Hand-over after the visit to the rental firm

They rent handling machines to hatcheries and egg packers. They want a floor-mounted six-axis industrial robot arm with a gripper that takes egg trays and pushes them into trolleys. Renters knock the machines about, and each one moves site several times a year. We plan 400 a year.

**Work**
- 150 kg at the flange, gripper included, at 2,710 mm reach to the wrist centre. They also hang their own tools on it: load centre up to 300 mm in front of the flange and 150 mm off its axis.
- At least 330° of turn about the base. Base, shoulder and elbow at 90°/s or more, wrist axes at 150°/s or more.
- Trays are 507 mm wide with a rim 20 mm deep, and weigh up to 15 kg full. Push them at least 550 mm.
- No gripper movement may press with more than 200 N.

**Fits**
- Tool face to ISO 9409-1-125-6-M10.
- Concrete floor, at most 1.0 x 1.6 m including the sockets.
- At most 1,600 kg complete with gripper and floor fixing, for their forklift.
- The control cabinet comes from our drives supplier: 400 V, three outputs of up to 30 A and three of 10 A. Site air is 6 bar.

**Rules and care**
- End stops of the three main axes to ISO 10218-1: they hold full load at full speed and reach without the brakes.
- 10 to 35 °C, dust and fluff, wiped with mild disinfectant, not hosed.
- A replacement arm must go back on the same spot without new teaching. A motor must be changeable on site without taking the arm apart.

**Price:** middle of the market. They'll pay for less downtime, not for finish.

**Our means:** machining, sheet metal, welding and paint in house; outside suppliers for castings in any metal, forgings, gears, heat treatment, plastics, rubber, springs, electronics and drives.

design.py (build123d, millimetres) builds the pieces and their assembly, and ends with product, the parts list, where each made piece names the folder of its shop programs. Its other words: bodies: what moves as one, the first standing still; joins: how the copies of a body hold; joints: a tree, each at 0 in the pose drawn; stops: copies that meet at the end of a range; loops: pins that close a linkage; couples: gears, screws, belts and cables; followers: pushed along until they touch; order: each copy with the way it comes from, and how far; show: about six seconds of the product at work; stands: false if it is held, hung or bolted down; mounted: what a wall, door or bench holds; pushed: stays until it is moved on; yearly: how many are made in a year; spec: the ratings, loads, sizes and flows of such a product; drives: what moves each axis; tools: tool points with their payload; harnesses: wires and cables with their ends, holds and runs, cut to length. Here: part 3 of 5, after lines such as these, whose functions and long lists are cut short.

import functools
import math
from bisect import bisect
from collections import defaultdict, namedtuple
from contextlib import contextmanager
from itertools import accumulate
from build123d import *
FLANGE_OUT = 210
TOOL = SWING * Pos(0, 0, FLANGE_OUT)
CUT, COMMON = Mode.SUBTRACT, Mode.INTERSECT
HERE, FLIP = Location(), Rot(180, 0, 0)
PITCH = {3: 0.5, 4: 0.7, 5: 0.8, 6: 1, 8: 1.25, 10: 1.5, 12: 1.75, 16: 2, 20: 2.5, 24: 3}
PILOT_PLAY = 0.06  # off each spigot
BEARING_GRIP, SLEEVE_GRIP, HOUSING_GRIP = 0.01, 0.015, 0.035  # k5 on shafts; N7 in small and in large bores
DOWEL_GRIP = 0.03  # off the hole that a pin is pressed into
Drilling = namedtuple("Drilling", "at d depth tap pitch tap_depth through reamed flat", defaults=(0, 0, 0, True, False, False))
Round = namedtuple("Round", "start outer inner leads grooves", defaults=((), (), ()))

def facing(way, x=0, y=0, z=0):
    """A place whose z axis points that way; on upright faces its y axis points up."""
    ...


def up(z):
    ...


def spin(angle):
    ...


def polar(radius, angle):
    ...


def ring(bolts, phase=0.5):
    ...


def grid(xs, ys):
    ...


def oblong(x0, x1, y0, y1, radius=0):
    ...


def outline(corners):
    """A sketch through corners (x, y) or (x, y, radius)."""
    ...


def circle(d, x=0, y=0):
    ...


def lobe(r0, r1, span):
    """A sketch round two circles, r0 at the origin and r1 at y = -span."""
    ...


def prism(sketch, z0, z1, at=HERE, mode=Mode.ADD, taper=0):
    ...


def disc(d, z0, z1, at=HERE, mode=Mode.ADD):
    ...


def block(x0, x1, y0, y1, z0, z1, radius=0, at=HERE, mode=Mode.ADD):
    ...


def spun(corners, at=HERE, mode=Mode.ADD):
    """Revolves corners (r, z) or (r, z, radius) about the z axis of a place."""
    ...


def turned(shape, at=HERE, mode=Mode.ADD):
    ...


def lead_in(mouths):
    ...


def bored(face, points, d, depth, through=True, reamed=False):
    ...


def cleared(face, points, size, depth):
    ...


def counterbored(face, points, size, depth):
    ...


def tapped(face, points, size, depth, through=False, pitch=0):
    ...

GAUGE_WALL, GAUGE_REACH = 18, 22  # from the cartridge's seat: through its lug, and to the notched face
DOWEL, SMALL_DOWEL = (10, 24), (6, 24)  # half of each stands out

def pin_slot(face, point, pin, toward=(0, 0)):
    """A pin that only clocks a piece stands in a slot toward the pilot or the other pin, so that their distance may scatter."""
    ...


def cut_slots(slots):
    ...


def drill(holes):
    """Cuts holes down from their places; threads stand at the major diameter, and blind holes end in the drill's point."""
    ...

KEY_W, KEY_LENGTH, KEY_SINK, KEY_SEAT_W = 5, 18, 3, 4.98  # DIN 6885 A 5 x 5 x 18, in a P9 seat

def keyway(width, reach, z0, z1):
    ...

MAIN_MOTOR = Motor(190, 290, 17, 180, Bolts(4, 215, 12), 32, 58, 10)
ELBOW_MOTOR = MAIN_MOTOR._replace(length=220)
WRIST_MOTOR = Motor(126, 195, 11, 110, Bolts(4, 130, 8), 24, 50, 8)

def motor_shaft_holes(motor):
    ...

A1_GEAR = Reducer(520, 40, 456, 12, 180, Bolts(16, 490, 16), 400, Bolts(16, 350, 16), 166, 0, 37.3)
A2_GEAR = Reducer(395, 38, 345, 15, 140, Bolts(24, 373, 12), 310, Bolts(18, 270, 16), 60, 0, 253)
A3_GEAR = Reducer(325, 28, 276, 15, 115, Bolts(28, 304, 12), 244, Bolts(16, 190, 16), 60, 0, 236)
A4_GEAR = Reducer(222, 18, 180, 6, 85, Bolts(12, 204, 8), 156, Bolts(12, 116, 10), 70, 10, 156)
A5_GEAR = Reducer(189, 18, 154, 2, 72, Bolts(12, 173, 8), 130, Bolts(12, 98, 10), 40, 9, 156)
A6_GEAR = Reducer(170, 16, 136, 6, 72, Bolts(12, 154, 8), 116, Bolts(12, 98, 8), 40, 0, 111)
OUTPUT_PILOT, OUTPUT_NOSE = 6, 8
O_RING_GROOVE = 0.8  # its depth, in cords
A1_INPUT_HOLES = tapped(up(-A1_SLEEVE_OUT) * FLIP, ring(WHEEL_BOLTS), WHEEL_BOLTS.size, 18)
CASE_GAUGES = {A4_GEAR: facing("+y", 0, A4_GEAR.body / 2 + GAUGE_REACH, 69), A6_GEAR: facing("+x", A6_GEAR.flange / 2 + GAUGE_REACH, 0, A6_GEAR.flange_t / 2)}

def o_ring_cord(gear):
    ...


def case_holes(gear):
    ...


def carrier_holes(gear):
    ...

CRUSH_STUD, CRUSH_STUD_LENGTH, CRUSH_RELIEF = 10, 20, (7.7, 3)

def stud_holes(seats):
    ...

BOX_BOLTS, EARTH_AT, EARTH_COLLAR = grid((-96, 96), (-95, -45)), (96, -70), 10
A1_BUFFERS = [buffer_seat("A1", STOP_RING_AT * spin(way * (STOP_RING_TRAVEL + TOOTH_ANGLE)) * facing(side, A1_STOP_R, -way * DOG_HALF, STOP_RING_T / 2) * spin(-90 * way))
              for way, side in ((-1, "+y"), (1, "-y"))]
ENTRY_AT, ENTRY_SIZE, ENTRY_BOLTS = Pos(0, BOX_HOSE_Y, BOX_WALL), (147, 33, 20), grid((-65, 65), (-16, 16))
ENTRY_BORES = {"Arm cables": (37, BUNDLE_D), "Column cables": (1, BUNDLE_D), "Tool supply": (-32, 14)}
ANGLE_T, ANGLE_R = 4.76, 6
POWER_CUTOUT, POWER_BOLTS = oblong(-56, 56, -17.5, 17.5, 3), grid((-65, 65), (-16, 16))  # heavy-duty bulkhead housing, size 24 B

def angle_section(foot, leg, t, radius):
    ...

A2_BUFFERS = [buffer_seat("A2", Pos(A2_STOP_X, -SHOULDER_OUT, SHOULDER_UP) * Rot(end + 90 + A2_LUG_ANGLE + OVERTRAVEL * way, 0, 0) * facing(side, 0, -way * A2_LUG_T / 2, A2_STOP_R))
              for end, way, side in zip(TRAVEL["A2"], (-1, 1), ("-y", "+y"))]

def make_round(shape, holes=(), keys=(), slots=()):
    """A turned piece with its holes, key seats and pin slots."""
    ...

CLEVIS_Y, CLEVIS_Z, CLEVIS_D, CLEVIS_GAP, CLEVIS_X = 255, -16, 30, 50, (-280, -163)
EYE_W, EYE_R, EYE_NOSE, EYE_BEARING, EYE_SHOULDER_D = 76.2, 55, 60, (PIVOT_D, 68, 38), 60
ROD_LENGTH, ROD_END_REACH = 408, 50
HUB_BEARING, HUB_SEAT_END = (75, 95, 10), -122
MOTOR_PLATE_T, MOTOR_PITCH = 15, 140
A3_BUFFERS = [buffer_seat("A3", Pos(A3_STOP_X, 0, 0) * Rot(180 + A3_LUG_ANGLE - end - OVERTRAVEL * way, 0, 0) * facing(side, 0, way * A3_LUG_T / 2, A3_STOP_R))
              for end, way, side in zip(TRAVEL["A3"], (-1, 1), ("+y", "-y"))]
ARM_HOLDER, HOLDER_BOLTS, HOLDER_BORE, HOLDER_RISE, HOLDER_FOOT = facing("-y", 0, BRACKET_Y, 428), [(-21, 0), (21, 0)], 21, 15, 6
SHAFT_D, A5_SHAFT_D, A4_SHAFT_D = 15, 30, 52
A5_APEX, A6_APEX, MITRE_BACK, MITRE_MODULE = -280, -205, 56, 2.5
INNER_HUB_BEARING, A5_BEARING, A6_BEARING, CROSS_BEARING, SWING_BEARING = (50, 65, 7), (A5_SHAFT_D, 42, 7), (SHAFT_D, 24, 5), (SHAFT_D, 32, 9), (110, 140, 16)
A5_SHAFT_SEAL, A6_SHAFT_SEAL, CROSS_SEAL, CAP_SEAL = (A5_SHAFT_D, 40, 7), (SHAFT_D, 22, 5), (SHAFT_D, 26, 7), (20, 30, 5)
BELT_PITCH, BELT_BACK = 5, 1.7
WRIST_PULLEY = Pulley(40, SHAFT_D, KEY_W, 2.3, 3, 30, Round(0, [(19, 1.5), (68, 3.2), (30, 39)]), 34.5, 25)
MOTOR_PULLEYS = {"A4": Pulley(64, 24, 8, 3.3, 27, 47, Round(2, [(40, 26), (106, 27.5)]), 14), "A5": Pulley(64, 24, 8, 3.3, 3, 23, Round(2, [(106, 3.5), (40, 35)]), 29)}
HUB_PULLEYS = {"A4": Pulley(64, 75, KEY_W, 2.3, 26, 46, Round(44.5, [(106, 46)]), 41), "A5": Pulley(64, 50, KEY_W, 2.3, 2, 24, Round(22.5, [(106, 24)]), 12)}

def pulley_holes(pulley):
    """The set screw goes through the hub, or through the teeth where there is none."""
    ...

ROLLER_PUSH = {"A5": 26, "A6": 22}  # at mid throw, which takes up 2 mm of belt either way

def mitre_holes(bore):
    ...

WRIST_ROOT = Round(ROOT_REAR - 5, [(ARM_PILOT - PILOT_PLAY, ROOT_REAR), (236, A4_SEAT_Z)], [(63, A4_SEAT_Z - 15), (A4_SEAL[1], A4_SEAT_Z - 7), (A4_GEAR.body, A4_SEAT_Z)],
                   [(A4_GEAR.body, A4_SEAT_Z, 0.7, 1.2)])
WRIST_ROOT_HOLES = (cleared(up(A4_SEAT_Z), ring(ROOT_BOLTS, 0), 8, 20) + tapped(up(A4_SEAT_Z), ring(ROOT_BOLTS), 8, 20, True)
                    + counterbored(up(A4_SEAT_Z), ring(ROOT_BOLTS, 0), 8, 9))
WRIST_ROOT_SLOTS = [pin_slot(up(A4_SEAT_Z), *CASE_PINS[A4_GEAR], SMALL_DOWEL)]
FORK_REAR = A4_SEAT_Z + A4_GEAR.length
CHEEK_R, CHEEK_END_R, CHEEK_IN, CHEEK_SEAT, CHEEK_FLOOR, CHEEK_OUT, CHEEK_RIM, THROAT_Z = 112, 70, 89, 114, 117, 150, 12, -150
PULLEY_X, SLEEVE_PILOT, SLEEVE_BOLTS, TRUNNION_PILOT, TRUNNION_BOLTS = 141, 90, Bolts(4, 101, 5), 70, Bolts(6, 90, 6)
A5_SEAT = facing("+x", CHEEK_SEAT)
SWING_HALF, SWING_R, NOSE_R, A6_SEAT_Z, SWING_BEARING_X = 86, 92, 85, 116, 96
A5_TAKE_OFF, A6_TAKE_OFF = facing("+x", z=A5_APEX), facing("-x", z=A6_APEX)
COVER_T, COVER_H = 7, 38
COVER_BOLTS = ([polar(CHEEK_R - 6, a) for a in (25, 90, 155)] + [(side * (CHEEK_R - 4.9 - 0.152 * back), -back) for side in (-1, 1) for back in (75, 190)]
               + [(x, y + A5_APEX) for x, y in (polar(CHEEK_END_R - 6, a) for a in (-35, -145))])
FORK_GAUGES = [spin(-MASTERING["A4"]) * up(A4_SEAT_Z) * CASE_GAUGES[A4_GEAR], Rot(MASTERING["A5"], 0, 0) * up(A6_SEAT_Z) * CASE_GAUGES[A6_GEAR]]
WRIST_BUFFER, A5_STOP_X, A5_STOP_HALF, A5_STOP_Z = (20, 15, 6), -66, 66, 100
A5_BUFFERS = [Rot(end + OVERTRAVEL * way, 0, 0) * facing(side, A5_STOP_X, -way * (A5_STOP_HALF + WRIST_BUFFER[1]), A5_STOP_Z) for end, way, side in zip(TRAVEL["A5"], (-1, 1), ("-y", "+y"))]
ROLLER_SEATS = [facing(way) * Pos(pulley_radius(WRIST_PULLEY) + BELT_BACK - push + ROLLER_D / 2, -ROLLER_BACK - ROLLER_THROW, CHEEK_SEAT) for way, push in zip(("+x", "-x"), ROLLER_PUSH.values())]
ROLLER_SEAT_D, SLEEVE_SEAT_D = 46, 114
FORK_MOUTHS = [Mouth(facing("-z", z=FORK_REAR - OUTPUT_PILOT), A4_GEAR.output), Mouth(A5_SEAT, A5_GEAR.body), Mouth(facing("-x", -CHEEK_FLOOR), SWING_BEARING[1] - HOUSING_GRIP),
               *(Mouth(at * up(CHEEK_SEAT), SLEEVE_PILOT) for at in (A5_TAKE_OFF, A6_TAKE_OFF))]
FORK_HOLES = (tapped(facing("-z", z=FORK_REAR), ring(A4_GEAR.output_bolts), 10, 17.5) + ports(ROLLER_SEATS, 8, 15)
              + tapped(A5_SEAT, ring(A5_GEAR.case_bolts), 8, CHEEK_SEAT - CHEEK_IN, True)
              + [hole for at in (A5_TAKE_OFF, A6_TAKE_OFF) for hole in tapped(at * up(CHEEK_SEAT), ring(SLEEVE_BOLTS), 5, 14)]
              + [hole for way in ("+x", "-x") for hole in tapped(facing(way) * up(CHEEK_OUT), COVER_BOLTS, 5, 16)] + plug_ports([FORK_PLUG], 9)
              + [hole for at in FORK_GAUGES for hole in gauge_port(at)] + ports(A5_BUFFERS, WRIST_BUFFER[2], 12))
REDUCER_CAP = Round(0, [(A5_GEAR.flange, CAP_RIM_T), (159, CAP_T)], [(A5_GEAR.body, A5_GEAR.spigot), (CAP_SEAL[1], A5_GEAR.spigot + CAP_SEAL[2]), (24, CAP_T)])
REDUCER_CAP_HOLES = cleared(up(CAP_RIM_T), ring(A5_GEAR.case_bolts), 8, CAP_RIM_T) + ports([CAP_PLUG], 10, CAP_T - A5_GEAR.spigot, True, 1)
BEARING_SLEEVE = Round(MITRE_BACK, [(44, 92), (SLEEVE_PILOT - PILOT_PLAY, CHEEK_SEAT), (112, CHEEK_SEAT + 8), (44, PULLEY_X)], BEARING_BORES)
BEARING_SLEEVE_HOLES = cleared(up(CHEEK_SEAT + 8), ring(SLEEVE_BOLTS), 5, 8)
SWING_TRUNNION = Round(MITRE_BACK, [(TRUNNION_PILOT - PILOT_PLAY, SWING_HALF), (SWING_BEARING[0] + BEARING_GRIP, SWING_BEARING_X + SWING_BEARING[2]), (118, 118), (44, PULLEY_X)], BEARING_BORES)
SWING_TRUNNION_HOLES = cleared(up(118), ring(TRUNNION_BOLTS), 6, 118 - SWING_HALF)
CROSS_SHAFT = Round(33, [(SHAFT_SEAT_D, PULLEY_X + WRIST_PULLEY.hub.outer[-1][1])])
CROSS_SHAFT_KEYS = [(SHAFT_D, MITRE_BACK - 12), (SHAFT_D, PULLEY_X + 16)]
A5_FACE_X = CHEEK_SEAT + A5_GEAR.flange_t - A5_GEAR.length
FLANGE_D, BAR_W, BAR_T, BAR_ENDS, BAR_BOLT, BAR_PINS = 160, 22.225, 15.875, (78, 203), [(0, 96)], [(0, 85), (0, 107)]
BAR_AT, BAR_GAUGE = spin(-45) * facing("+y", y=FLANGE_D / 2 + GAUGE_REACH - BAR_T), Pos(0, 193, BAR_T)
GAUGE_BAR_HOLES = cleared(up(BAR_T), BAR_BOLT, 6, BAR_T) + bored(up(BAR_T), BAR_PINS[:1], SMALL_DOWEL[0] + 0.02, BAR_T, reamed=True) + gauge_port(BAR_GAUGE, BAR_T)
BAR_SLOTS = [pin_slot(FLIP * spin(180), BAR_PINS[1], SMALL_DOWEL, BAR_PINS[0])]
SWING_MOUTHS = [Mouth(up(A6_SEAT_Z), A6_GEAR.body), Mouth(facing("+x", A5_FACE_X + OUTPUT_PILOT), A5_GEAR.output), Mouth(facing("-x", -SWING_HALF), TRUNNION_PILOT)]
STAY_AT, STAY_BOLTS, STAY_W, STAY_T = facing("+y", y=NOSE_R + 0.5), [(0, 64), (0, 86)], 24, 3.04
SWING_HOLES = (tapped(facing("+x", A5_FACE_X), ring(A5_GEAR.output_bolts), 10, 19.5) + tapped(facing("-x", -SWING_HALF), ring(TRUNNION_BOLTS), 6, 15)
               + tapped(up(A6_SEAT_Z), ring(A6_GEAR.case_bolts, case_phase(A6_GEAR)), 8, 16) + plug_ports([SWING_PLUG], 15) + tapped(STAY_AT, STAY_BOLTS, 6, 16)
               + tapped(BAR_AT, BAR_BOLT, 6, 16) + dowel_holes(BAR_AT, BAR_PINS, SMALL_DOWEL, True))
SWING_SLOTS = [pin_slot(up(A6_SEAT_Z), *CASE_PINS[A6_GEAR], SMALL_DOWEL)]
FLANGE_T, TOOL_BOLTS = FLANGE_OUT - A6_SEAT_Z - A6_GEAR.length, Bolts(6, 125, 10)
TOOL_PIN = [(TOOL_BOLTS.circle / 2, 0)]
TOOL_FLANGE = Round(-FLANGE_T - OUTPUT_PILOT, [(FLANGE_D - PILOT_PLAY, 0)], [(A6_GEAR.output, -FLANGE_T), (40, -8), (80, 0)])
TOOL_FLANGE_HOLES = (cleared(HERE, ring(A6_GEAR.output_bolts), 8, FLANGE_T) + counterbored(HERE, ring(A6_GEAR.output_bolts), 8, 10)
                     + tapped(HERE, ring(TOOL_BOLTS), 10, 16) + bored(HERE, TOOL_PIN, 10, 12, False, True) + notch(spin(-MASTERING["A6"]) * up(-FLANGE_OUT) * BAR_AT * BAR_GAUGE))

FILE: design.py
@functools.cache
def fork_casting():
    with BuildPart() as part:
        prism(lobe(CHEEK_R, CHEEK_END_R, -A5_APEX), -CHEEK_OUT, CHEEK_OUT, facing("+x"))
        prism([(-125, -199), (-55, THROAT_Z, 20), (55, THROAT_Z, 20), (125, -199), (125, 130), (-125, 130)], -CHEEK_IN, CHEEK_IN, facing("+x"), CUT)
        spun([(0, FORK_REAR), (A4_GEAR.output / 2, FORK_REAR), (A4_GEAR.output / 2, FORK_REAR - OUTPUT_PILOT), (89, FORK_REAR - OUTPUT_PILOT), (89, -325, 40), (66, -255), (0, -255)])
        disc(A4_GEAR.output, FORK_REAR - 10, FORK_REAR, mode=CUT)
        prism(Pos(0, 36) * lobe(10, 10, 36), -GAUGE_WALL, 0, FORK_GAUGES[0])
        block(-9, 9, 13, 42, -GAUGE_REACH - 6, -2, 5, FORK_GAUGES[0])
        prism(lobe(11, 18, 22), -GAUGE_WALL, 0, FORK_GAUGES[1])
        for at in A5_BUFFERS:
            spun([(0, 0), (12, 0), (14, -42), (0, -42)], at)
        for way in ("+x", "-x"):
            prism(lobe(CHEEK_R - CHEEK_RIM, CHEEK_END_R - CHEEK_RIM, -A5_APEX), CHEEK_FLOOR, CHEEK_OUT, facing(way), CUT)
        half = [(44, -321, 8), (59, -280, 30), (68, -190, 20), (48, THROAT_Z - 9, 12)]
        prism(half + [(-y, z, r) for y, z, r in half[::-1]], -88, 88, facing("+x"), CUT)
        disc(92, FORK_REAR, -300, mode=CUT)
        for at in (A5_TAKE_OFF, A6_TAKE_OFF):
            disc(SLEEVE_PILOT - 4, 20, CHEEK_FLOOR, at, CUT)
            disc(SLEEVE_PILOT, 88, CHEEK_FLOOR, at, CUT)
            disc(SLEEVE_SEAT_D, CHEEK_SEAT, CHEEK_FLOOR, at, CUT)
        for at in ROLLER_SEATS:
            disc(ROLLER_SEAT_D, 0, CHEEK_FLOOR - CHEEK_SEAT, at, CUT)
        disc(A5_GEAR.body, CHEEK_IN - CHEEK_SEAT, 0, A5_SEAT, CUT)
        disc(A5_GEAR.flange + 3, 0, 3, A5_SEAT, CUT)
        disc(SWING_BEARING[1] - HOUSING_GRIP, SWING_BEARING_X, CHEEK_FLOOR, facing("-x"), CUT)
        disc(SWING_BEARING[1] - 9, CHEEK_IN, CHEEK_FLOOR, facing("-x"), CUT)
    return part.part


def make_wrist_fork():
    with BuildPart() as part:
        add(fork_casting())
        lead_in(FORK_MOUTHS)
        drill(FORK_HOLES)
    return part.part


COVER_HOLDER, COVER_BOSS_H = Pos(0, -140, COVER_H), 12
SPOT_D, SPOT_DEPTH = 9.5, 1  # every screw head bears on a spot face
COVER_SPOTS = [Drilling(face * Pos(*p), SPOT_D, SPOT_DEPTH, flat=True) for face, points in ((up(COVER_T), COVER_BOLTS), (COVER_HOLDER, HOLDER_BOLTS)) for p in points]
COVER_HOLES = cleared(FLIP, [(x, -y) for x, y in COVER_BOLTS], 5, COVER_T) + tapped(COVER_HOLDER * up(-COVER_BOSS_H) * FLIP, HOLDER_BOLTS, 5, COVER_BOSS_H, True)


@functools.cache
def belt_cover_casting():
    def rim(inset, z):
        return up(z) * lobe(CHEEK_R - inset, CHEEK_END_R - inset, -A5_APEX)

    with BuildPart() as part:
        loft([rim(10.5, 0), rim(14, COVER_H)])
        fillet(part.edges().group_by(Axis.Z)[-1], 9)
        loft([rim(0, 0), rim(0.3, COVER_T)])
        loft([rim(16, 0), rim(21, COVER_H - 4.5)], mode=CUT)
        for bolt in HOLDER_BOLTS:
            spun([(0, -2), (7, -2), (6, -COVER_BOSS_H), (0, -COVER_BOSS_H)], COVER_HOLDER * Pos(*bolt))
    return part.part


def make_belt_cover():
    with BuildPart() as part:
        add(belt_cover_casting())
        drill(COVER_SPOTS)
        drill(COVER_HOLES)
    return part.part


@functools.cache
def swing_casting():
    with BuildPart() as part:
        spun([(0, -SWING_HALF), (SWING_R, -SWING_HALF, 6), (SWING_R, SWING_HALF, 6), (0, SWING_HALF)], facing("+x"))
        spun([(0, 0), (74, 0), (NOSE_R, 92, 60), (NOSE_R, A6_SEAT_Z), (0, A6_SEAT_Z)])
        block(-14, 14, 52, 112, -16, 0, 5, STAY_AT)
        block(-13, 13, BAR_ENDS[0], 114, -16, 0, 5, BAR_AT)
        block(A5_STOP_X - 12, A5_STOP_X + 20, -A5_STOP_HALF, A5_STOP_HALF, A5_STOP_Z - 14, A5_STOP_Z + 12, 3)
        spun([(0, -SWING_HALF), (TRUNNION_PILOT / 2, -SWING_HALF), (TRUNNION_PILOT / 2, -64), (78, -64, 10), (78, 33, 10), (0, 33)], facing("+x"), CUT)
        spun([(0, 50), (32.5, 50), (32.5, A6_SEAT_Z - 7), (A6_GEAR.body / 2, A6_SEAT_Z - 7), (A6_GEAR.body / 2, A6_SEAT_Z), (0, A6_SEAT_Z)], mode=CUT)
        disc(72, 12, A6_SEAT_Z, mode=CUT)
        disc(A5_GEAR.output, A5_FACE_X, SWING_HALF, facing("+x"), CUT)
        disc(A5_GEAR.body + 4, A5_FACE_X + OUTPUT_PILOT, SWING_HALF, facing("+x"), CUT)
    return part.part


def make_swing_housing():
    with BuildPart() as part:
        add(swing_casting())
        lead_in(SWING_MOUTHS)
        cut_slots(SWING_SLOTS)
        drill(SWING_HOLES)
    return part.part


def make_reducer_cap():
    return make_round(REDUCER_CAP, REDUCER_CAP_HOLES)


def make_gauge_bar():
    with BuildPart() as part:
        block(-BAR_W / 2, BAR_W / 2, *BAR_ENDS, 0, BAR_T)
        cut_slots(BAR_SLOTS)
        drill(GAUGE_BAR_HOLES)
    return part.part


def make_wrist_root():
    return make_round(WRIST_ROOT, WRIST_ROOT_HOLES, slots=WRIST_ROOT_SLOTS)


def make_bearing_sleeve():
    return make_round(BEARING_SLEEVE, BEARING_SLEEVE_HOLES)


def make_swing_trunnion():
    return make_round(SWING_TRUNNION, SWING_TRUNNION_HOLES)


def make_cross_shaft():
    return make_round(CROSS_SHAFT, keys=CROSS_SHAFT_KEYS)


def make_tool_flange():
    return make_round(TOOL_FLANGE, TOOL_FLANGE_HOLES)


# The rotary feed-through takes air and signals across A6; a stay keeps its ring from turning. z = 0 is the tool flange
FEED_H, FEED_D, FEED_RING = 50, 200, Round(3.05, [(200, 23.95)], [(150.06, 23.95)])
FEED_ROTOR = Round(-4.4, [(168, 3), (150, 24), (FEED_D, 44), (FLANGE_D - PILOT_PLAY, FEED_H)], [(FLANGE_D, 0), (40, FEED_H)])
FEED_HOLES = cleared(up(FEED_H), ring(TOOL_BOLTS), 10, FEED_H) + bored(up(FEED_H), TOOL_PIN, 10 - DOWEL_GRIP, 14, False)
FEED_SLOTS = [pin_slot(FLIP, *TOOL_PIN, DOWEL)._replace(depth=12.2)]  # the flange keeps the standard's round hole, and the slot shuts the pin in
FEED_INLETS = [facing("-x", -130, y, -10) for y in (13, -13)]
FEED_OUTLETS = [spin(angle) * facing("+x", FEED_D / 2, 0, 34) for angle in (180, 165)]


def make_feed_through_ring():
    with BuildPart() as part:
        turned(FEED_RING)
        block(-130, -88, -28, 28, -24, 20, 4)
        block(-STAY_W / 2 - 0.1, STAY_W / 2 + 0.1, 0, 22, -0.3, STAY_T + 0.3, at=STAY_AT, mode=CUT)
    return part.part


def make_torque_stay():
    with BuildPart() as part:
        block(-STAY_W / 2, STAY_W / 2, 52, FLANGE_OUT + 20, 0, STAY_T, 5)
        drill(cleared(up(STAY_T), STAY_BOLTS, 6, STAY_T))
    return part.part


# ---------------------------------------------------------------- tray gripper: z = 0 is the feed-through's face
# It works face down: grooves in the two strips take the rim of a 507 mm wide setter tray, and the pusher's finger drops behind the tray.
COUPLING = Pos(37, 0)
GRIP = TOOL * up(FEED_H) * COUPLING.inverse()
ADAPTER_T, ADAPTER_PILOT, GRIPPER_T = 21, 4.4, 19.05
GRIPPER_Z = ADAPTER_T + GRIPPER_T
GRIPPER_FRONT = up(GRIPPER_Z)
GRIPPER_LEFT, GRIPPER_WAIST, GRIPPER_LOW, GRIPPER_HIGH, TONGUE = -380, -58, -272, 232, 138
GRIPPER_OUTLINE = [(GRIPPER_LEFT, GRIPPER_LOW, 3), (GRIPPER_WAIST, GRIPPER_LOW, 3), (-25, -TONGUE, 150), (468, -TONGUE, 22), (496, 0, 500), (468, TONGUE, 22),
                   (-10, TONGUE, 110), (GRIPPER_WAIST, GRIPPER_HIGH, 3), (GRIPPER_LEFT, GRIPPER_HIGH, 3)]
ADAPTER_OUTLINE = oblong(-160, 245, -95, 105, 25)
ADAPTER_BOLTS = grid((-130, 44, 218), (78,)) + grid((-30, 118), (-45, 40))
ADAPTER_TOP, ADAPTER_SINK = COUPLING * up(ADAPTER_T), 14
ADAPTER_HOLES = (cleared(ADAPTER_TOP, ring(TOOL_BOLTS), 10, ADAPTER_T) + counterbored(ADAPTER_TOP, ring(TOOL_BOLTS), 10, ADAPTER_SINK)
                 + bored(ADAPTER_TOP, TOOL_PIN, 10.1, ADAPTER_T, reamed=True) + tapped(up(ADAPTER_T), ADAPTER_BOLTS, 10, ADAPTER_T + ADAPTER_PILOT, True))
RAIL_Y, RAIL_D, RAIL_RISE, RAIL_LEFT, RODLESS_LEFT, RAIL_RIGHT = 66, 14, 28, -300, -335, 415
RAIL_LENGTH, RODLESS_LENGTH, RODLESS_CAP, SLIDER_L, SLIDER_TOP = RAIL_RIGHT - RAIL_LEFT, RAIL_RIGHT - RODLESS_LEFT, 20, 80, 22
PUSHER_STROKE, SLIDER_X = RODLESS_LENGTH - 2 * RODLESS_CAP - SLIDER_L, RAIL_RIGHT - RODLESS_CAP - SLIDER_L / 2
SHEET_T, SHEET_R, BAR_CORNER, BAR_CHAMFER = 3.04, 4, 4, 2
FOOT_L, FOOT_W, FOOT_LEG, FOOT_SCREWS = 38, 44, 42, [(-12, 27), (12, 27)]
RAIL_FEET = [Pos(x, y, GRIPPER_Z) * spin(turn) for y, left in ((-RAIL_Y, RAIL_LEFT), (0, RODLESS_LEFT), (RAIL_Y, RAIL_LEFT)) for x, turn in ((left, 90), (RAIL_RIGHT, -90))]
SLIDER_BOLTS, BUSH_BOLTS = grid((-28, 28), (-18, 18)), grid((-14, 14), (-15, 15))
CARRIAGE_OUTLINE = [(-38, -92, 5), (38, -92, 5), (38, 92, 5), (-38, 92, 5)]
FINGER_T, FINGER_W, FINGER_HEAD, FINGER_LENGTH, FINGER_RISE, FINGER_PIN = 12.7, 15, 46, 154, 16, (6, 60)
FINGER_OUT = 60
FINGER_HEEL = (FINGER_RISE - polar(FINGER_T / 2, FINGER_OUT)[0]) / polar(1, FINGER_OUT)[1]
FINGER_SIDE = [(FINGER_W / 2, -FINGER_LENGTH, 3), (FINGER_W / 2, -FINGER_T / 2, 6), (FINGER_HEAD / 2, -FINGER_T / 2, 1), (FINGER_HEAD / 2, FINGER_T / 2, 1),
               (FINGER_W / 2, FINGER_T / 2, 6), (FINGER_W / 2, FINGER_HEEL, 1)]
FINGER_OUTLINE = FINGER_SIDE + [(-x, y, r) for x, y, r in FINGER_SIDE[::-1]]
LUG_SIZE, LUG_BOLTS = (12.7, 34, 22.225), [(0, -11), (0, 11)]
LUGS = [Pos(0, RAIL_Y, ANGLE_T) * spin(turn) * Pos((FINGER_HEAD + LUG_SIZE[0] + 1) / 2, 0) for turn in (0, 180)]
PAD_AT, PAD_SIZE, PAD_BOLTS, PAD_SINK = Pos(0, 30 - FINGER_LENGTH, FINGER_T / 2), (17, 60, 12), [(0, -22), (0, 22)], 5
FINGER_HOLES = tapped(PAD_AT, PAD_BOLTS, 5, FINGER_T, True) + bored(facing("+x", FINGER_HEAD / 2), [(0, 0)], FINGER_PIN[0] - DOWEL_GRIP, FINGER_HEAD, reamed=True)
LUG_HOLES = cleared(up(LUG_SIZE[2]), LUG_BOLTS, 4, LUG_SIZE[2]) + bored(facing("-x", -LUG_SIZE[0] / 2, 0, FINGER_RISE), [(0, 0)], FINGER_PIN[0] + 0.1, 7, False)
CARRIAGE_BOLTS = SLIDER_BOLTS + [(x, y + side * RAIL_Y) for side in (-1, 1) for x, y in BUSH_BOLTS]
CARRIAGE_HOLES = [hole for at in LUGS for hole in tapped(at, LUG_BOLTS, 4, ANGLE_T, True)]
PAD_HOLES = cleared(up(PAD_SIZE[2]), PAD_BOLTS, 5, PAD_SIZE[2]) + counterbored(up(PAD_SIZE[2]), PAD_BOLTS, 5, PAD_SINK)
JAW_X, JAW_W, JAW_DEPTH, JAW_LIP, SHELF_LIP = (GRIPPER_LEFT + GRIPPER_WAIST) / 2, GRIPPER_WAIST - GRIPPER_LEFT, 205, 38, 48
Guided = namedtuple("Guided", "length stroke out")  # guided cylinders of 25 bore; out is how far they stand extended
JAW_CYLINDER, LIFT_CYLINDER = Guided(115, 50, 50), Guided(56, 10, 0)
GUIDED_W, GUIDED_H, YOKE_T, YOKE_GAP = 114, 48, 10, 2
YOKE_BOLTS = grid((-25, 25), (12, 36))
JAW_CYLINDER_AT = facing("+y", JAW_X - 12, 224, GRIPPER_Z)
JAW_AT = facing("+y", JAW_X, 224 + YOKE_GAP + JAW_CYLINDER.out + YOKE_T, GRIPPER_Z - 10)
JAW_BOLTS = [(x + 12, y + 10) for x, y in YOKE_BOLTS]
STRIP_W, STRIP_T, STRIP_BOLTS, STRIP_Y = 50, 16, grid((-130, 0, 130), (-16,)), JAW_DEPTH + 4
GROOVE_DEPTH, UPPER_GROOVE, LOWER_GROOVE, SLEEVE_D, SLEEVE_H, SLEEVE_HEAD = 5, (-3, 19), (-20, 2), 8, 7, 1
UPPER_STRIP_HOLES = tapped(up(STRIP_T), STRIP_BOLTS, 6, STRIP_T, True)
LOWER_STRIP_BOLTS = [(x, y - GUIDED_H / 2) for x, y in YOKE_BOLTS]
LOWER_STRIP_HOLES = bored(up(STRIP_T), LOWER_STRIP_BOLTS, SLEEVE_D + 0.1, STRIP_T) + counterbored(up(STRIP_T), LOWER_STRIP_BOLTS, 6, STRIP_T - SLEEVE_H + SLEEVE_HEAD)
SHELF_AT = facing("-y", JAW_X, GRIPPER_LOW, ADAPTER_T)
SHELF_BOLTS, HANGER_BOLTS = [(x, GRIPPER_T / 2) for x in (-120, -60, 0, 60, 120)], [(x, JAW_DEPTH - 22) for x in (-110, 0, 110)]
HANGER_W, HANGER_WEB, HANGER_DROP, HANGER_FLANGE, HANGER_LIP = 280, JAW_DEPTH + 6, 76, 45, 54
LIFT_CYLINDER_AT = facing("+y", JAW_X, GRIPPER_LOW - 11, ADAPTER_T + HANGER_WEB)
HANGER_WEB_FACE, HANGER_WINDOW = facing("+y", 0, HANGER_WEB, 0), (-115, 39)
VALVE_AT, VALVE_WINDOW, VALVE_BOLTS = Pos(-115, 165, ADAPTER_T), oblong(-30, 30, -16, 16, 8), grid((-45, 45), (0,))
DISTRIBUTOR_AT, DISTRIBUTOR_BOLTS = Pos(-150, -165, GRIPPER_Z), [(-58, 0), (58, 0)]
# One sensor looks into the room behind the tray, the other at the tray between the strips
SENSORS, SENSOR_BOLTS = [Pos(470, 0, GRIPPER_Z), Pos(-250, -140, GRIPPER_Z)], [(0, -18), (0, 18)]
SENSOR_SOCKET, TRUNK_SOCKET = facing("-y", 0, -25, 12), facing("-y", -50, -14, 8)
DISTRIBUTOR_SOCKETS = [Pos(x, 0, 15) for x in (-36, -12, 12, 36)]
SPARE_HOLES = grid((-340, -315), (185, 220))
LEAD_HOLE = (-150, -240)
CLIP_BORE, CLIP_RISE = 4, 4
CLIPS = {"upper": [Pos(x, 107, GRIPPER_Z) for x in (-30, 90, 210, 330)], "lower": [Pos(x, -118, GRIPPER_Z) for x in (360, 230, 100, -30)],
         **{way: [Pos(x, y, ADAPTER_T) * FLIP * spin(90) for y in (-130, -250)] for way, x in (("down", -110), ("up", -98), ("switch", -122))},
         "home": [Pos(x, -102, GRIPPER_Z) for x in (330, 200, 70, -60)], "end": [Pos(-270, -105, GRIPPER_Z)]}


def guided_bolts(cylinder):
    return grid((-22, 22), (-12, 12 - cylinder.length))


def guided_ports(cylinder):
    """The mouths of its two elbow fittings."""
    return [facing("-x", x, GUIDED_H + 7, z) for x, z in ((-5, -24), (40, 10 - cylinder.length))]


def guided_face(at):
    """The face that a guided cylinder is screwed to, with its y axis along the stroke."""
    return at * facing("+y")


GRIPPER_HOLES = (cleared(GRIPPER_FRONT, ADAPTER_BOLTS, 10, GRIPPER_T) + [hole for at in RAIL_FEET for hole in tapped(at, FOOT_SCREWS, 6, GRIPPER_T, True)]
                 + tapped(guided_face(JAW_CYLINDER_AT), guided_bolts(JAW_CYLINDER), 6, GRIPPER_T, True) + tapped(VALVE_AT * up(GRIPPER_T), VALVE_BOLTS, 5, GRIPPER_T, True)
                 + tapped(DISTRIBUTOR_AT, DISTRIBUTOR_BOLTS, 5, GRIPPER_T, True) + [hole for at in SENSORS for hole in tapped(at, SENSOR_BOLTS, 5, GRIPPER_T, True)]
                 + bored(GRIPPER_FRONT, [LEAD_HOLE], 18, GRIPPER_T) + tapped(SHELF_AT, SHELF_BOLTS, 6, 16) + tapped(GRIPPER_FRONT, SPARE_HOLES, 8, GRIPPER_T, True))
HANGER_HOLES = cleared(up(2 * SHEET_T), HANGER_BOLTS, 6, SHEET_T) + cleared(HANGER_WEB_FACE, [(x, 11 - z) for x, z in guided_bolts(LIFT_CYLINDER)], 6, SHEET_T)
RAIL_HOLES = tapped(FLIP, [(0, 0)], 8, 18) + tapped(up(RAIL_LENGTH), [(0, 0)], 8, 18)
RODLESS_HOLES = tapped(FLIP, [(0, 0)], 8, 16) + tapped(up(RODLESS_LENGTH), [(0, 0)], 8, 16)
SLIDER_HOLES, BUSH_HOLES = (tapped(up(SLIDER_TOP), bolts, 5, 9) for bolts in (SLIDER_BOLTS, BUSH_BOLTS))
YOKE_HOLES = tapped(up(YOKE_GAP + YOKE_T), YOKE_BOLTS, 6, YOKE_T, True)


def make_gripper_adapter():
    with BuildPart() as part:
        prism(ADAPTER_OUTLINE, -ADAPTER_PILOT, ADAPTER_T)
        disc(FLANGE_D, -ADAPTER_PILOT, 0, COUPLING, CUT)
        drill(ADAPTER_HOLES)
    return part.part


def make_gripper_plate():
    with BuildPart() as part:
        prism(GRIPPER_OUTLINE, ADAPTER_T, GRIPPER_Z)
        prism(VALVE_WINDOW, 0, GRIPPER_T, VALVE_AT, CUT)
        drill(GRIPPER_HOLES)
    return part.part


def make_guide_rod():
    with BuildPart() as part:
        disc(RAIL_D, 0, RAIL_LENGTH)
        drill(RAIL_HOLES)
    return part.part


def make_rail_foot():
    with BuildPart() as part:
        prism(angle_section(FOOT_L, FOOT_LEG, SHEET_T, SHEET_R), -FOOT_W / 2, FOOT_W / 2, facing("+x"))
        drill(cleared(up(SHEET_T), FOOT_SCREWS, 6, SHEET_T) + cleared(facing("-y", z=RAIL_RISE), [(0, 0)], 8, SHEET_T))
    return part.part


def make_carriage_plate():
    with BuildPart() as part:
        prism(CARRIAGE_OUTLINE, 0, ANGLE_T)
        drill(cleared(up(ANGLE_T), CARRIAGE_BOLTS, 5, ANGLE_T) + CARRIAGE_HOLES)
    return part.part


def make_pusher_finger():
    with BuildPart() as part:
        prism(FINGER_OUTLINE, -FINGER_T / 2, FINGER_T / 2)
        drill(FINGER_HOLES)
    return part.part


def make_finger_lug():
    with BuildPart() as part:
        block(-LUG_SIZE[0] / 2, LUG_SIZE[0] / 2, -LUG_SIZE[1] / 2, LUG_SIZE[1] / 2, 0, LUG_SIZE[2])
        drill(LUG_HOLES)
    return part.part


def make_plastic_bar(size, holes, groove=()):
    with BuildPart() as part:
        block(-size[0] / 2, size[0] / 2, -size[1] / 2, size[1] / 2, 0, size[2], BAR_CORNER)
        chamfer(part.edges().group_by(Axis.Z)[-1], BAR_CHAMFER)
        if groove:
            block(-size[0], size[0], *groove, size[2] - GROOVE_DEPTH, size[2], mode=CUT)
        drill(holes)
    return part.part


def make_channel(lip, bolts):
    half, t, r = JAW_W / 2, SHEET_T, SHEET_R
    with BuildPart() as part:
        prism([(-half, lip), (-half, 0, r + t), (half, 0, r + t), (half, lip), (half - t, lip), (half - t, t, r), (t - half, t, r), (t - half, lip)], 0, JAW_DEPTH, facing("+y"))
        drill(cleared(up(t), bolts, 6, t))
    return part.part


def make_upper_jaw():
    return make_channel(JAW_LIP, JAW_BOLTS + [(x, y + STRIP_Y) for x, y in STRIP_BOLTS])


def make_lower_shelf():
    return make_channel(SHELF_LIP, SHELF_BOLTS + HANGER_BOLTS)


def make_upper_strip():
    return make_plastic_bar((JAW_W, STRIP_W, STRIP_T), UPPER_STRIP_HOLES, UPPER_GROOVE)


def make_lower_strip():
    return make_plastic_bar((JAW_W, STRIP_W, STRIP_T), LOWER_STRIP_HOLES, LOWER_GROOVE)


def make_pusher_pad():
    return make_plastic_bar(PAD_SIZE, PAD_HOLES)


def make_cylinder_tray():
    t, r, web, low = SHEET_T, SHEET_R, HANGER_WEB, SHEET_T + HANGER_DROP
    with BuildPart() as part:
        prism([(web - HANGER_FLANGE, t), (web, t, r + t), (web, low - t, r), (web + HANGER_LIP, low - t), (web + HANGER_LIP, low), (web - t, low, r + t),
               (web - t, 2 * t, r), (web - HANGER_FLANGE, 2 * t)], -HANGER_W / 2, HANGER_W / 2, facing("+x"))
        drill(HANGER_HOLES + bored(HANGER_WEB_FACE, [HANGER_WINDOW], 30, t))
    return part.part


def make_guided_cylinder(cylinder):
    with BuildPart() as part:
        block(-GUIDED_W / 2, GUIDED_W / 2, 0, GUIDED_H, -cylinder.length, 0, 4)
        for x in (-40, 0, 40):
            disc(12.06, -cylinder.length if x else -20, 0, Pos(x, GUIDED_H / 2), CUT)
        for x in (-34, -9, 9, 34):
            block(x - 2, x + 2, GUIDED_H - 3, GUIDED_H, -cylinder.length, 0, mode=CUT)
        for at in guided_ports(cylinder):
            block(-5, 5, -10, 5, -11, 0, 2, at)
        disc(25.06, -24 - cylinder.stroke, -14, Pos(0, GUIDED_H / 2), CUT)
        drill(cleared(guided_face(HERE) * up(GUIDED_H), guided_bolts(cylinder), 6, GUIDED_H))
    return part.part


def make_guided_yoke(cylinder):
    with BuildPart() as part:
        block(2 - GUIDED_W / 2, GUIDED_W / 2 - 2, 3, GUIDED_H - 3, YOKE_GAP, YOKE_GAP + YOKE_T, 3)
        for x in (-40, 0, 40):
            disc(12, 2 - cylinder.length if x else -20 - cylinder.stroke, YOKE_GAP, Pos(x, GUIDED_H / 2))
        disc(25, -24 - cylinder.stroke, -14 - cylinder.stroke, Pos(0, GUIDED_H / 2))
        drill(YOKE_HOLES)
    return part.part


def make_rodless_cylinder():
    return make_round(Round(0, [(34, RODLESS_CAP), (27, RODLESS_LENGTH - RODLESS_CAP), (34, RODLESS_LENGTH)]), RODLESS_HOLES)


def make_slide_block(length, width, bore, holes):
    with BuildPart() as part:
        prism(oblong(-width / 2, width / 2, -bore / 2 - 7, SLIDER_TOP, 2), -length / 2, length / 2, facing("+x"))
        disc(bore, -length, length, facing("+x"), CUT)
        drill(holes)
    return part.part


def make_valve_terminal():
    with BuildPart() as part:
        block(-54, 54, -30, 30, -12, 0, 4)
        for x in (-24, 0, 24):
            block(x - 11.5, x + 11.5, -30, 30, -48, -12, 2)
        block(-28, 28, -14, 14, 0, GRIPPER_T + 6, 7)
        drill(cleared(HERE, VALVE_BOLTS, 5, 12))
    return part.part


def make_field_box(size, bolts, sockets):
    """A potted sensor or distributor housing with round sockets and lenses."""
    with BuildPart() as part:
        block(-size[0] / 2, size[0] / 2, -size[1] / 2, size[1] / 2, 0, size[2], 4)
        for at in sockets:
            turned(Round(-1, [(12, 4)], [(0, 3), (8, 4)]), at)
        drill(cleared(up(size[2]), bolts, 5, size[2]))
    return part.part


# ---------------------------------------------------------------- standard and other bought parts
SOCKET_HEAD = {3: (5.5, 2.5), 4: (7, 3), 5: (8.5, 4), 6: (10, 5), 8: (13, 6), 10: (16, 8), 12: (18, 10), 16: (24, 14)}  # ISO 4762: head, key
BUTTON_HEAD = {6: (10.5, 3.3, 4), 10: (17.5, 5.5, 6)}  # ISO 7380: head, height, key


def hexagon(flats):
    return [polar(flats / math.sqrt(3), 60 * k) for k in range(6)]


def make_screw(size, length):
    head, key = SOCKET_HEAD[size]
    with BuildPart() as part:
        spun([(0, -length), (size / 2 - 0.5, -length), (size / 2, 0.5 - length), (size / 2, 0), (head / 2, 0), (head / 2, 0.9 * size), (0.44 * head, size), (0, size)])
        prism(hexagon(key), 0.45 * size, size, mode=CUT)
    return part.part


def make_button_screw(size, length):
    head, height, key = BUTTON_HEAD[size]
    with BuildPart() as part:
        spun([(0, -length), (size / 2 - 0.5, -length), (size / 2, 0.5 - length), (size / 2, 0), (head / 2, 0), (head / 2, 0.2 * height), (0.33 * head, height, 0.25 * head), (0, height)])
        prism(hexagon(key), 0.3 * height, height, mode=CUT)
    return part.part


def make_foot_bolt():
    with BuildPart() as part:
        prism(hexagon(36), 0, 15)
        spun([(0, 0), (18, 0), (22, 3), (22, 12), (18, 15), (0, 15)], mode=COMMON)
        disc(24, -80, 0)
    return part.part


def make_set_screw(length):
    with BuildPart() as part:
        spun([(0, -length), (2, -length), (2.5, 0.5 - length), (2.5, 0), (0, 0)])
        prism(hexagon(2.5), -2.6, 0, mode=CUT)
    return part.part


def make_key():
    with BuildPart() as part:
        prism(Pos(0, (KEY_LENGTH - KEY_W) / 2) * lobe(KEY_W / 2, KEY_W / 2, KEY_LENGTH - KEY_W), 0, KEY_W)
    return part.part


def make_bearing_ring(size, outer):
    bore, outside, width = size
    race = bore / 2 + 0.16 * (outside - bore)
    if bore == SHAFT_D:
        track = [(race + 0.25 * outer, z) for z in (0, width)]
    else:
        gap, rise = 0.03 * outer, 0.15 * (outside - bore)
        track = [(race + gap, 0), (race + gap, 0.3 * width - gap), (race + rise + gap, 0.3 * width - gap), (race + rise + gap, 0.7 * width + gap), (race + gap, 0.7 * width + gap), (race + gap, width)]
    seat, c = (outside / 2, -0.3) if outer else (bore / 2, 0.3)
    with BuildPart() as part:
        spun(track + [(seat + c, width), (seat, width - 0.3), (seat, 0.3), (seat + c, 0)])
    return part.part


def make_lip_seal(bore, outside, width):
    r0, r1 = bore / 2, outside / 2 + 0.15  # the press allowance of DIN 3760
    with BuildPart() as part:
        spun([(r1 - 0.5, 0), (r1, 0.5), (r1, width - 0.5), (r1 - 0.5, width), (r0 + 0.6, width), (r0 - 0.15, 2), (r0 + 1, 1), (r0 + 2, 1), (r0 + 2, width - 2), (r1 - 2, width - 2), (r1 - 2, 0)])
    return part.part

def make_u_cup(bore, outside, width, stretch=0):
    r0, r1 = bore / 2, outside / 2
    with BuildPart() as part:
        spun([(r0 - stretch, width), (r0 - stretch, 3), (r0 - 0.5, 1), (r0 + 1, 0), ((r0 + r1) / 2, width / 2), (r1 - 1, 0), (r1 + 0.5, 1), (r1, 3), (r1, width)])
    return part.part


def make_o_ring(mean_d, cord):
    with BuildPart() as part:
        Torus(mean_d / 2, cord / 2)
    return part.part


def make_spigot_o_ring(bore, cord):
    return make_o_ring(bore - O_RING_GROOVE * cord, cord)


def make_plain_ring(bore, outside, height):
    with BuildPart() as part:
        prism(circle(outside) - circle(bore), 0, height)
    return part.part


def make_split_ring(size, gap):
    with BuildPart() as part:
        add(make_plain_ring(*size))
        keyway(gap, size[1], 0, size[2])
    return part.part


def make_strip_sleeve():
    with BuildPart() as part:
        spun([(3.2, 0), (SLEEVE_D / 2, 0), (SLEEVE_D / 2, SLEEVE_H - SLEEVE_HEAD), (5.4, SLEEVE_H - SLEEVE_HEAD), (5.4, SLEEVE_H), (3.2, SLEEVE_H)])
    return part.part


def make_earth_stud():
    with BuildPart() as part:
        turned(Round(-20, [(8, EARTH_COLLAR + 10)]))
        prism(hexagon(13), 0, EARTH_COLLAR)
    return part.part


def make_screw_plug(thread, head, key):  # DIN 908
    with BuildPart() as part:
        turned(Round(-12, [(thread, 0), (head, 3)]))
        prism(hexagon(key), -4, 3, mode=CUT)
    return part.part


def make_hexagon_plug(thread, length, flats, height):
    with BuildPart() as part:
        turned(Round(-length, [(thread, 1)]))
        prism(hexagon(flats), 0, height)
    return part.part


def make_gauge_cartridge():
    with BuildPart() as part:  # a spring holds its pin back until the gauge is screwed on
        turned(Round(1.5 - GAUGE_REACH, [(3, -15), (8, 1), (11, 12)]))
        prism(hexagon(13), 0, 5)
    return part.part


def make_buffer(d, height, stud):
    with BuildPart() as part:
        spun([(0, -1.5 * stud), (stud / 2, -1.5 * stud), (stud / 2, 0), (d / 2, 0), (d / 2 - 1, height, stud / 2), (0, height)])
    return part.part


def make_eyebolt():  # DIN 580 M16
    with BuildPart() as part:
        spun([(0, -27), (8, -27), (8, 0), (17.5, 0), (17.5, 5), (10, 12), (0, 12)])
        with Locations(facing("+x", z=31)):
            Torus(24.5, 7)
    return part.part


def make_accumulator():
    with BuildPart() as part:
        spun([(4, -13), (9, -13), (9, 0), (15, 0), (15, 22), (55, 22, 39), (55, 160, 42), (12, 160), (12, 174, 2), (0, 174), (0, 156), (51, 156, 38), (51, 26, 35), (4, 26)])
        prism(hexagon(36), 2, 18)
        disc(8, 0, 20, mode=CUT)
    return part.part


def make_pressure_gauge():
    with BuildPart() as part:
        turned(Round(-12, [(16, 1), (14, 16), (50, 36)]))
        prism(hexagon(22), 0, 9)
        disc(44, 34, 36, mode=CUT)
    return part.part


def make_rod_end():
    """Its eye lies along x at the origin, its M24 x 2 shank toward -z."""
    with BuildPart() as part:
        turned(Round(-ROD_END_REACH - 32, [(24, -ROD_END_REACH), (36, -28)]))
        spun(oblong(10, 36, -15, 15, 4), facing("+x"))
        disc(42, 1 - CLEVIS_GAP / 2, CLEVIS_GAP / 2 - 1, facing("+x"))
        disc(CLEVIS_D, -30, 30, facing("+x"), CUT)
    return part.part


def make_conduit_holder():
    with BuildPart() as part:
        block(-27, 27, -8, 8, 0, HOLDER_FOOT, 4)
        prism([(-14, 1), (14, 1), (14, HOLDER_RISE + 14, 13), (-14, HOLDER_RISE + 14, 13)], -8, 8, facing("+y"))
        disc(HOLDER_BORE, -8, 8, facing("+y", z=HOLDER_RISE), CUT)
        drill(cleared(up(HOLDER_FOOT), HOLDER_BOLTS, 5, HOLDER_FOOT))
    return part.part


def make_grommet(bore, seat, length):
    return make_round(Round(-length, [(seat + 0.4, 0), (seat + 8, 4)], [(bore, 4)], [(bore, 4, 2, 3)]))


def make_cable_clip(bore, rise):
    with BuildPart() as part:
        turned(Round(-12, [(8, 0), (16, rise - bore / 2 - 1)]))
        spun(oblong(bore / 2, bore / 2 + 5, -10, 10, 2), facing("+y", z=rise))
    return part.part


def make_tube_clip():
    with BuildPart() as part:
        prism([(-5, 0), (5, 0), (4, 2 * CLIP_RISE, 3), (-4, 2 * CLIP_RISE, 3)], -4, 4, facing("+x"))
        block(-9, 9, -5.5, 5.5, 0, 1.5, 2)
        disc(CLIP_BORE, -4, 4, facing("+x", z=CLIP_RISE), CUT)
    return part.part


def make_cable_entry():
    """One half of it; z = 0 is the middle of its thickness."""
    length, width, t = ENTRY_SIZE
    with BuildPart() as part:
        prism([(-length / 2, 0), (-length / 2, -width, 6), (length / 2, -width, 6), (length / 2, 0)], -t / 2, t / 2)
        for x, d in ENTRY_BORES.values():
            disc(d, -t, t, Pos(x, 0), CUT)
        drill(cleared(up(t / 2), [p for p in ENTRY_BOLTS if p[1] < 0], 5, t))
    return part.part


def make_power_socket():
    with BuildPart() as part:
        block(-70, 70, -22, 22, 0, 4, 4)
        block(-59, 59, -21, 21, 4, 29, 4)
        block(-55, 55, -17, 17, -16, 0, 3)
        block(-55, 55, -17, 17, 14, 29, 3, mode=CUT)
        drill(cleared(up(4), POWER_BOLTS, 4, 4))
    return part.part


def make_panel_socket(thread):
    with BuildPart() as part:
        turned(Round(-14, [(thread, 1), (thread + 2, 22)]))
        prism(hexagon(thread + 6), 0, 5)
        disc(thread - 4, 10, 22, mode=CUT)
    return part.part


def make_nut(thread, flats, height):
    with BuildPart() as part:
        prism(outline(hexagon(flats)) - circle(thread), 0, height)
    return part.part


# ---------------------------------------------------------------- the pieces
ORANGE, BLACK = "#ec6410 paint", "black paint"
IRON, CAST_ALLOY, ALLOY, STEEL, GEAR_STEEL, TOUGH_STEEL = "ductile iron", "aluminium A356", "aluminium 6061-T6", "steel C45", "case-hardening steel 16MnCr5", "alloy steel 42CrMo4"
MILD, WELDABLE, SHEET, STAINLESS, ACETAL = "mild steel S235", "structural steel S355", "steel DC01", "stainless steel 304", "acetal (POM)"
PIECES = {name: {"folder": name.lower().replace(" ", "_"), "material": material, "finish": finish} for material, finish, names in (
    (IRON, ORANGE, ["Base", "Column"]),
    (CAST_ALLOY, ORANGE, ["Link arm", "Forearm", "Arm extension", "Wrist fork", "Swing housing", "Belt cover"]),
    (CAST_ALLOY, BLACK, ["Connector box", "Motor guard"]),
    (ALLOY, ORANGE, ["Motor plate", "Wrist root"]),
    (ALLOY, "aluminium", ["Cable tube", "Bearing sleeve", "Swing trunnion", "Bracket spacer", "Gripper adapter", "Gripper plate", "Crossing tube", "Gauge bar"]),
    (WELDABLE, ORANGE, ["Motor slide", "A2 clamp ring", "A3 clamp ring"]),
    (MILD, BLACK, ["Floor plate", "Supply bracket", "Connector lid", "Service cover"]),
    ("foam", "black rubber", ["Lid gasket", "Cover gasket"]),
    (MILD, "zinc steel", ["Bearing retainer", "Clamp plate"]),
    (SHEET, BLACK, ["Drum half"]),
    (SHEET, "#5d5f63 paint", ["Cable guard"]),
    (WELDABLE, BLACK, ["Balancer eye", "Balancer barrel", "Balancer head"]),
    (WELDABLE, "zinc steel", ["Stop ring"]),
    (IRON, "blackened steel", ["Balancer gland", "Balancer piston"]),
    (GEAR_STEEL, "steel", ["A1 pinion", "A2 pinion", "A3 pinion"]),
    (TOUGH_STEEL, "steel", ["Centre gear"]),
    (TOUGH_STEEL, "blackened steel", ["Tool flange", "Pivot pin", "Clevis pin", "Retaining plate", "Stop dog"]),
    (STEEL, "blackened steel", ["Zero post", "Reducer cap"]),
    (STEEL, "chrome", ["Piston rod"]),
    ("bearing steel 100Cr6", "chrome", ["Guide rod"]),
    (STEEL, "steel", ["A4 hub", "A5 hub", "A6 hub", "A4 input shaft", "A5 input shaft", "A6 input shaft", "Cross shaft"]),
    (WELDABLE, "blackened steel", ["A4 drive tube", "A5 drive tube", "A6 drive tube"]),
    (STAINLESS, "stainless steel", ["Rail foot", "Carriage plate", "Upper jaw", "Lower shelf", "Cylinder tray", "Torque stay"]),
    (ACETAL, "white plastic", ["Upper strip", "Lower strip", "Pusher pad"]),
    ("PA6", "black plastic", ["Hose clamp"]),
    ("FR4", "green plastic", ["Resolver board"]),
    (ALLOY, "aluminium", ["Pusher finger", "Finger lug"]),
    (MILD, "blackened steel", ["A1 crush tube", "A2 crush tube", "A3 crush tube"]),
    (STEEL, "blackened steel", ["Crush cap"])) for name in names}


def female(holes):
    return [{"male": False, "d": h.tap, "pitch": h.pitch, "from": list(h.at.position), "to": list((h.at * up(-h.tap_depth)).position)} for h in holes if h.tap]


def male(d, pitch, length, z=0):
    return [{"male": True, "d": d, "pitch": pitch, "from": [0, 0, z], "to": [0, 0, z - length]}]


def buy(name, what, grams, finish="steel", threads=(), material="steel", **more):
    PIECES[name] = {"bought": what, "material": material, "finish": finish, "grams": grams, **({"threads": threads} if threads else {}), **more}


for axis, casting, seats in (("A1", "Base", A1_BUFFERS), ("A2", "Column", A2_BUFFERS), ("A3", "Forearm", A3_BUFFERS)):
    PIECES[f"{axis} crush tube"]["threads"] = male(CRUSH_STUD, PITCH[CRUSH_STUD], CRUSH_STUD_LENGTH - CRUSH_RELIEF[1], -CRUSH_RELIEF[1])
    PIECES[casting]["threads"] = female(stud_holes(seats))

# Standstill torque and its current; the motors give 2.5 times as much for seconds. Through their gears, at 80%, they hold 7400, 7300, 5100, 1370, 1370 and 980 N m.
MOTORS = {"Main": (MAIN_MOTOR, "36 Nm 25 A", 29), "Elbow": (ELBOW_MOTOR, "27 Nm 19 A", 22), "Wrist": (WRIST_MOTOR, "11 Nm 8 A", 11)}
for kind, (frame, rating, kg) in MOTORS.items():
    for name, share, finish in (("stator", 650, BLACK), ("rotor", 230, "steel"), ("brake", 105, "zinc steel"), ("resolver", 15, "copper")):
        buy(f"{kind} motor {name}", f"AC servo motor 400 V {rating} at standstill, 4500 rpm at most, with 24 V holding brake, resolver and thermistor", share * kg, finish,
            female(motor_shaft_holes(frame)) if name == "rotor" else ())
# rated N m, kg in all, kg of the input
REDUCERS = {"A1": (A1_GEAR, 7000, 140, 5.6, "steel"), "A2": (A2_GEAR, 7000, 95, 1.3, ORANGE), "A3": (A3_GEAR, 4900, 54, 1.3, ORANGE),
            "A4": (A4_GEAR, 1100, 15, 1, ORANGE), "A5": (A5_GEAR, 1225, 12, 0.7, "steel"), "A6": (A6_GEAR, 600, 9, 1, "blackened steel")}
for axis, (gear, torque, kg, input_kg, finish) in REDUCERS.items():
    what = f"cycloidal reducer {gear.ratio}:1, {torque} Nm, with main bearings and output seal" + ", drain port" * (gear is A1_GEAR) + ", zeroing notch" * (gear in CASE_GAUGES)
    buy(f"{axis} reducer case", what, 360 * kg, finish, female(case_holes(gear)))
    buy(f"{axis} reducer carrier", what, round(640 * kg - 1000 * input_kg), threads=female(carrier_holes(gear)))
    buy(f"{axis} reducer input", what, round(1000 * input_kg), threads=female(A1_INPUT_HOLES) if gear is A1_GEAR else ())
    if gear is not A5_GEAR:
        cord = o_ring_cord(gear)
        buy(f"{axis} O ring", f"O-ring {gear.body - 1.8 * cord:.0f} x {cord} NBR", 5, "black rubber", material="rubber NBR")
BEARINGS = {"6802": A6_BEARING, "6002": CROSS_BEARING, "61806": A5_BEARING, "61810": INNER_HUB_BEARING, "61815": HUB_BEARING, "61822": SWING_BEARING, "NNF5008": EYE_BEARING}
FAST_BEARINGS = {"61806": 16000, "61810": 10000, "61815": 7000}  # rpm; between two shafts that turn opposite ways they run at 8800, in the forearm at 4400
for code, (bore, outside, width) in BEARINGS.items():
    for name in (f"Bearing {code} inner", f"Bearing {code} outer"):
        if bore == SHAFT_D:
            PIECES[name] = {"bought": f"BEARING {code}"}
        else:
            seals = f"2RZ C3, non-contact seals, {FAST_BEARINGS[code]} rpm," if code in FAST_BEARINGS else "2RS"
            buy(name, f"{'roller' if code == 'NNF5008' else 'ball'} bearing {code}-{seals} {bore}x{outside}x{width}", round((outside ** 2 - bore ** 2) * width * 0.002))
buy("Wrist pulley", "timing pulley 5MGT 40 teeth for a 25 belt, bore 15 with keyway", 660, threads=female(pulley_holes(WRIST_PULLEY)))
for axis in MOTOR_PULLEYS:
    buy(f"{axis} motor pulley", f"timing pulley 5MGT 64 teeth, bore 24 with keyway, hub {'behind' if axis == 'A4' else 'in front'}", 450, "aluminium", female(pulley_holes(MOTOR_PULLEYS[axis])), "aluminium")
    buy(f"{axis} hub pulley", f"timing pulley 5MGT 64 teeth, bore {HUB_PULLEYS[axis].bore} with keyway", 600, threads=female(pulley_holes(HUB_PULLEYS[axis])))
BELTS = {"Motor belt": (MOTOR_PULLEYS["A4"], MOTOR_PITCH, 0), "A5 belt": (WRIST_PULLEY, -A5_APEX, ROLLER_PUSH["A5"]), "A6 belt": (WRIST_PULLEY, -A6_APEX, ROLLER_PUSH["A6"])}
for name, (pulley, centres, push) in BELTS.items():
    buy(name, f"toothed belt GT3 {2 * centres + (pulley.teeth + bool(push)) * BELT_PITCH}-5MGT-{pulley.belt_w}", 3 * pulley.belt_w, "black rubber", material="rubber CR")
for name, grams in (("hub", 280), ("ring", 90)):
    buy(f"Roller {name}", "eccentric tension roller 36 x 27 with one flange and sealed bearing", grams)
MITRES = {"Hollow mitre gear": (32, A5_SHAFT_D, 1), "Large mitre gear": (32, SHAFT_D, -1), "Small mitre gear": (24, SHAFT_D, 1), "Cross mitre gear": (24, SHAFT_D, -1)}
for name, (teeth, bore, hand) in MITRES.items():
    buy(name, f"hardened and ground Zerol bevel gear 1:1, {'right' if hand > 0 else 'left'} hand, module {MITRE_MODULE}, {teeth} teeth, bore {bore} with keyway, matched to its mounting distance",
        12 * teeth, threads=female(mitre_holes(bore)))
for name, size in (("A5 shaft seal", A5_SHAFT_SEAL), ("A6 shaft seal", A6_SHAFT_SEAL), ("Cross shaft seal", CROSS_SEAL), ("Cap seal", CAP_SEAL)):
    buy(name, "shaft seal DIN 3760 A {}x{}x{} FKM".format(*size), 5, "black rubber", material="rubber FKM")
buy("Snap ring", "snap ring SB 65 for a bore", 5, "blackened steel", material="spring steel", flexible=True)
buy("Cap plug", "screw plug M10x1 with sealant-coated thread", 5, "zinc steel", male(10, 1, 6))
buy("Inspection plug", "screw plug DIN 908 M24x1.5", 45, "zinc steel", male(24, 1.5, 12))
buy("Wrist buffer", "polyurethane stop buffer 20 x 15 on a steel plate with M6 stud", 12, "black rubber", male(6, 1, 9))
buy("Arm grommet", "slit cable grommet, bore 30", 12, "black rubber", material="rubber NBR")
buy("Cable clip", "hinged rubber-lined cable clip 24 with M8 stud", 45, "black plastic", male(8, 1.25, 12))
buy("Long cable clip", "hinged rubber-lined cable clip 30 on a stand-off with M8 stud", 180, "zinc steel", male(8, 1.25, 12))
buy("Pinion seal", "shaft seal DIN 3760 A 45x62x8 FKM", 20, "black rubber", material="rubber FKM")
buy("Wrist seal", "shaft seal DIN 3760 A 58x72x8 FKM", 22, "black rubber", material="rubber FKM")
buy("Tube seal", "shaft seal DIN 3760 A 110x130x12 FKM", 70, "black rubber", material="rubber FKM")
buy("Face O ring", "O-ring 140 x 3 NBR", 4, "black rubber", material="rubber NBR")
buy("Gland O ring", "O-ring 55 x 2.5 NBR 90 Shore", 1, "black rubber", material="rubber NBR")
buy("Bonded washer", "bonded sealing washer for M16, 16.7x24x1.5", 3, "zinc steel")
buy("Large bonded washer", "bonded sealing washer for M18, 18.7x26x1.5", 3, "zinc steel")
buy("Pressure plug", "hydraulic blanking plug M16x1.5, 400 bar", 45, "zinc steel", male(16, 1.5, 12))
buy("Breather", "sintered breather filter M5", 3, "brass", male(5, 0.8, 4), "brass")
buy("Wiper", "metal-cased rod wiper 40x50x5", 8, "blue plastic", material="TPU")
buy("Rod guide band", "bronze-filled guide strip 9.5 x 1.5, cut for a 40 rod", 5, "brown plastic", material="PTFE", flexible=True)
buy("Piston guide band", "bronze-filled guide strip 9.5 x 1.5, cut for a 56 bore", 7, "brown plastic", material="PTFE", flexible=True)
buy("Rod seal", "hydraulic rod seal 40x48x6", 6, "blue plastic", material="TPU")
buy("Piston seal", "hydraulic piston seal 46x56x8", 7, "blue plastic", material="TPU")
buy("Key", "parallel key DIN 6885 A 5x5x18", 3)
buy("Oil plug", "magnetic screw plug DIN 908 M16x1.5 with sealant-coated thread", 20, "zinc steel", male(16, 1.5, 12))
buy("Gauge cartridge", "zeroing gauge cartridge M8 with sprung pin and cap", 18, "zinc steel", male(8, 1.25, 15))
buy("Buffer", "polyurethane stop buffer 44 x 10 on a steel plate with M10 stud", 50, "black rubber", male(10, 1.5, 15))
buy("Eyebolt", "lifting eye bolt DIN 580 M16", 280, "zinc steel", male(16, 2, 27))
buy("Accumulator", "diaphragm accumulator 0.75 l 330 bar, 142 bar nitrogen, M18x1.5", 2000, BLACK, male(18, 1.5, 13))
buy("Pressure gauge", "pressure gauge 50 mm 0-400 bar with filling valve, M16x1.5", 200, "stainless steel", male(16, 1.5, 12))
buy("Rod end", "hydraulic rod end, 30 bore, M24x2 shank", 1000, "blackened steel", male(24, 2, 32, -ROD_END_REACH))
buy("Power socket", "heavy-duty bulkhead socket size 24 B, modular, 18 contacts of 40 A 690 V, 18 of 16 A and earth", 560, "grey paint", material="aluminium")
buy("Earth stud", "earth stud M8 with toothed collar", 22, "brass", male(8, 1.25, 20) + male(8, 1.25, 10, EARTH_COLLAR + 10), "brass")
buy("Signal socket", "M23 bulkhead socket 12-pole, M20x1.5", 60, "nickel", male(20, 1.5, 14), "brass")
buy("Air inlet", "bulkhead push-in air fitting 8 mm, M16x1.5", 40, "nickel", male(16, 1.5, 14), "brass")
for thread in (16, 20):
    buy(f"Panel nut M{thread}", f"lock nut M{thread}x1.5", 6, "nickel", female(tapped(up(4), [(0, 0)], thread, 4, True, 1.5)), "brass")
buy("Conduit holder", "conduit holder NW 17, hinged", 12, "black plastic", material="PA6")
buy("Cable entry", "split cable entry frame size 24, IP65, with slit grommets and gasket", 70, "black plastic", material="PA6")
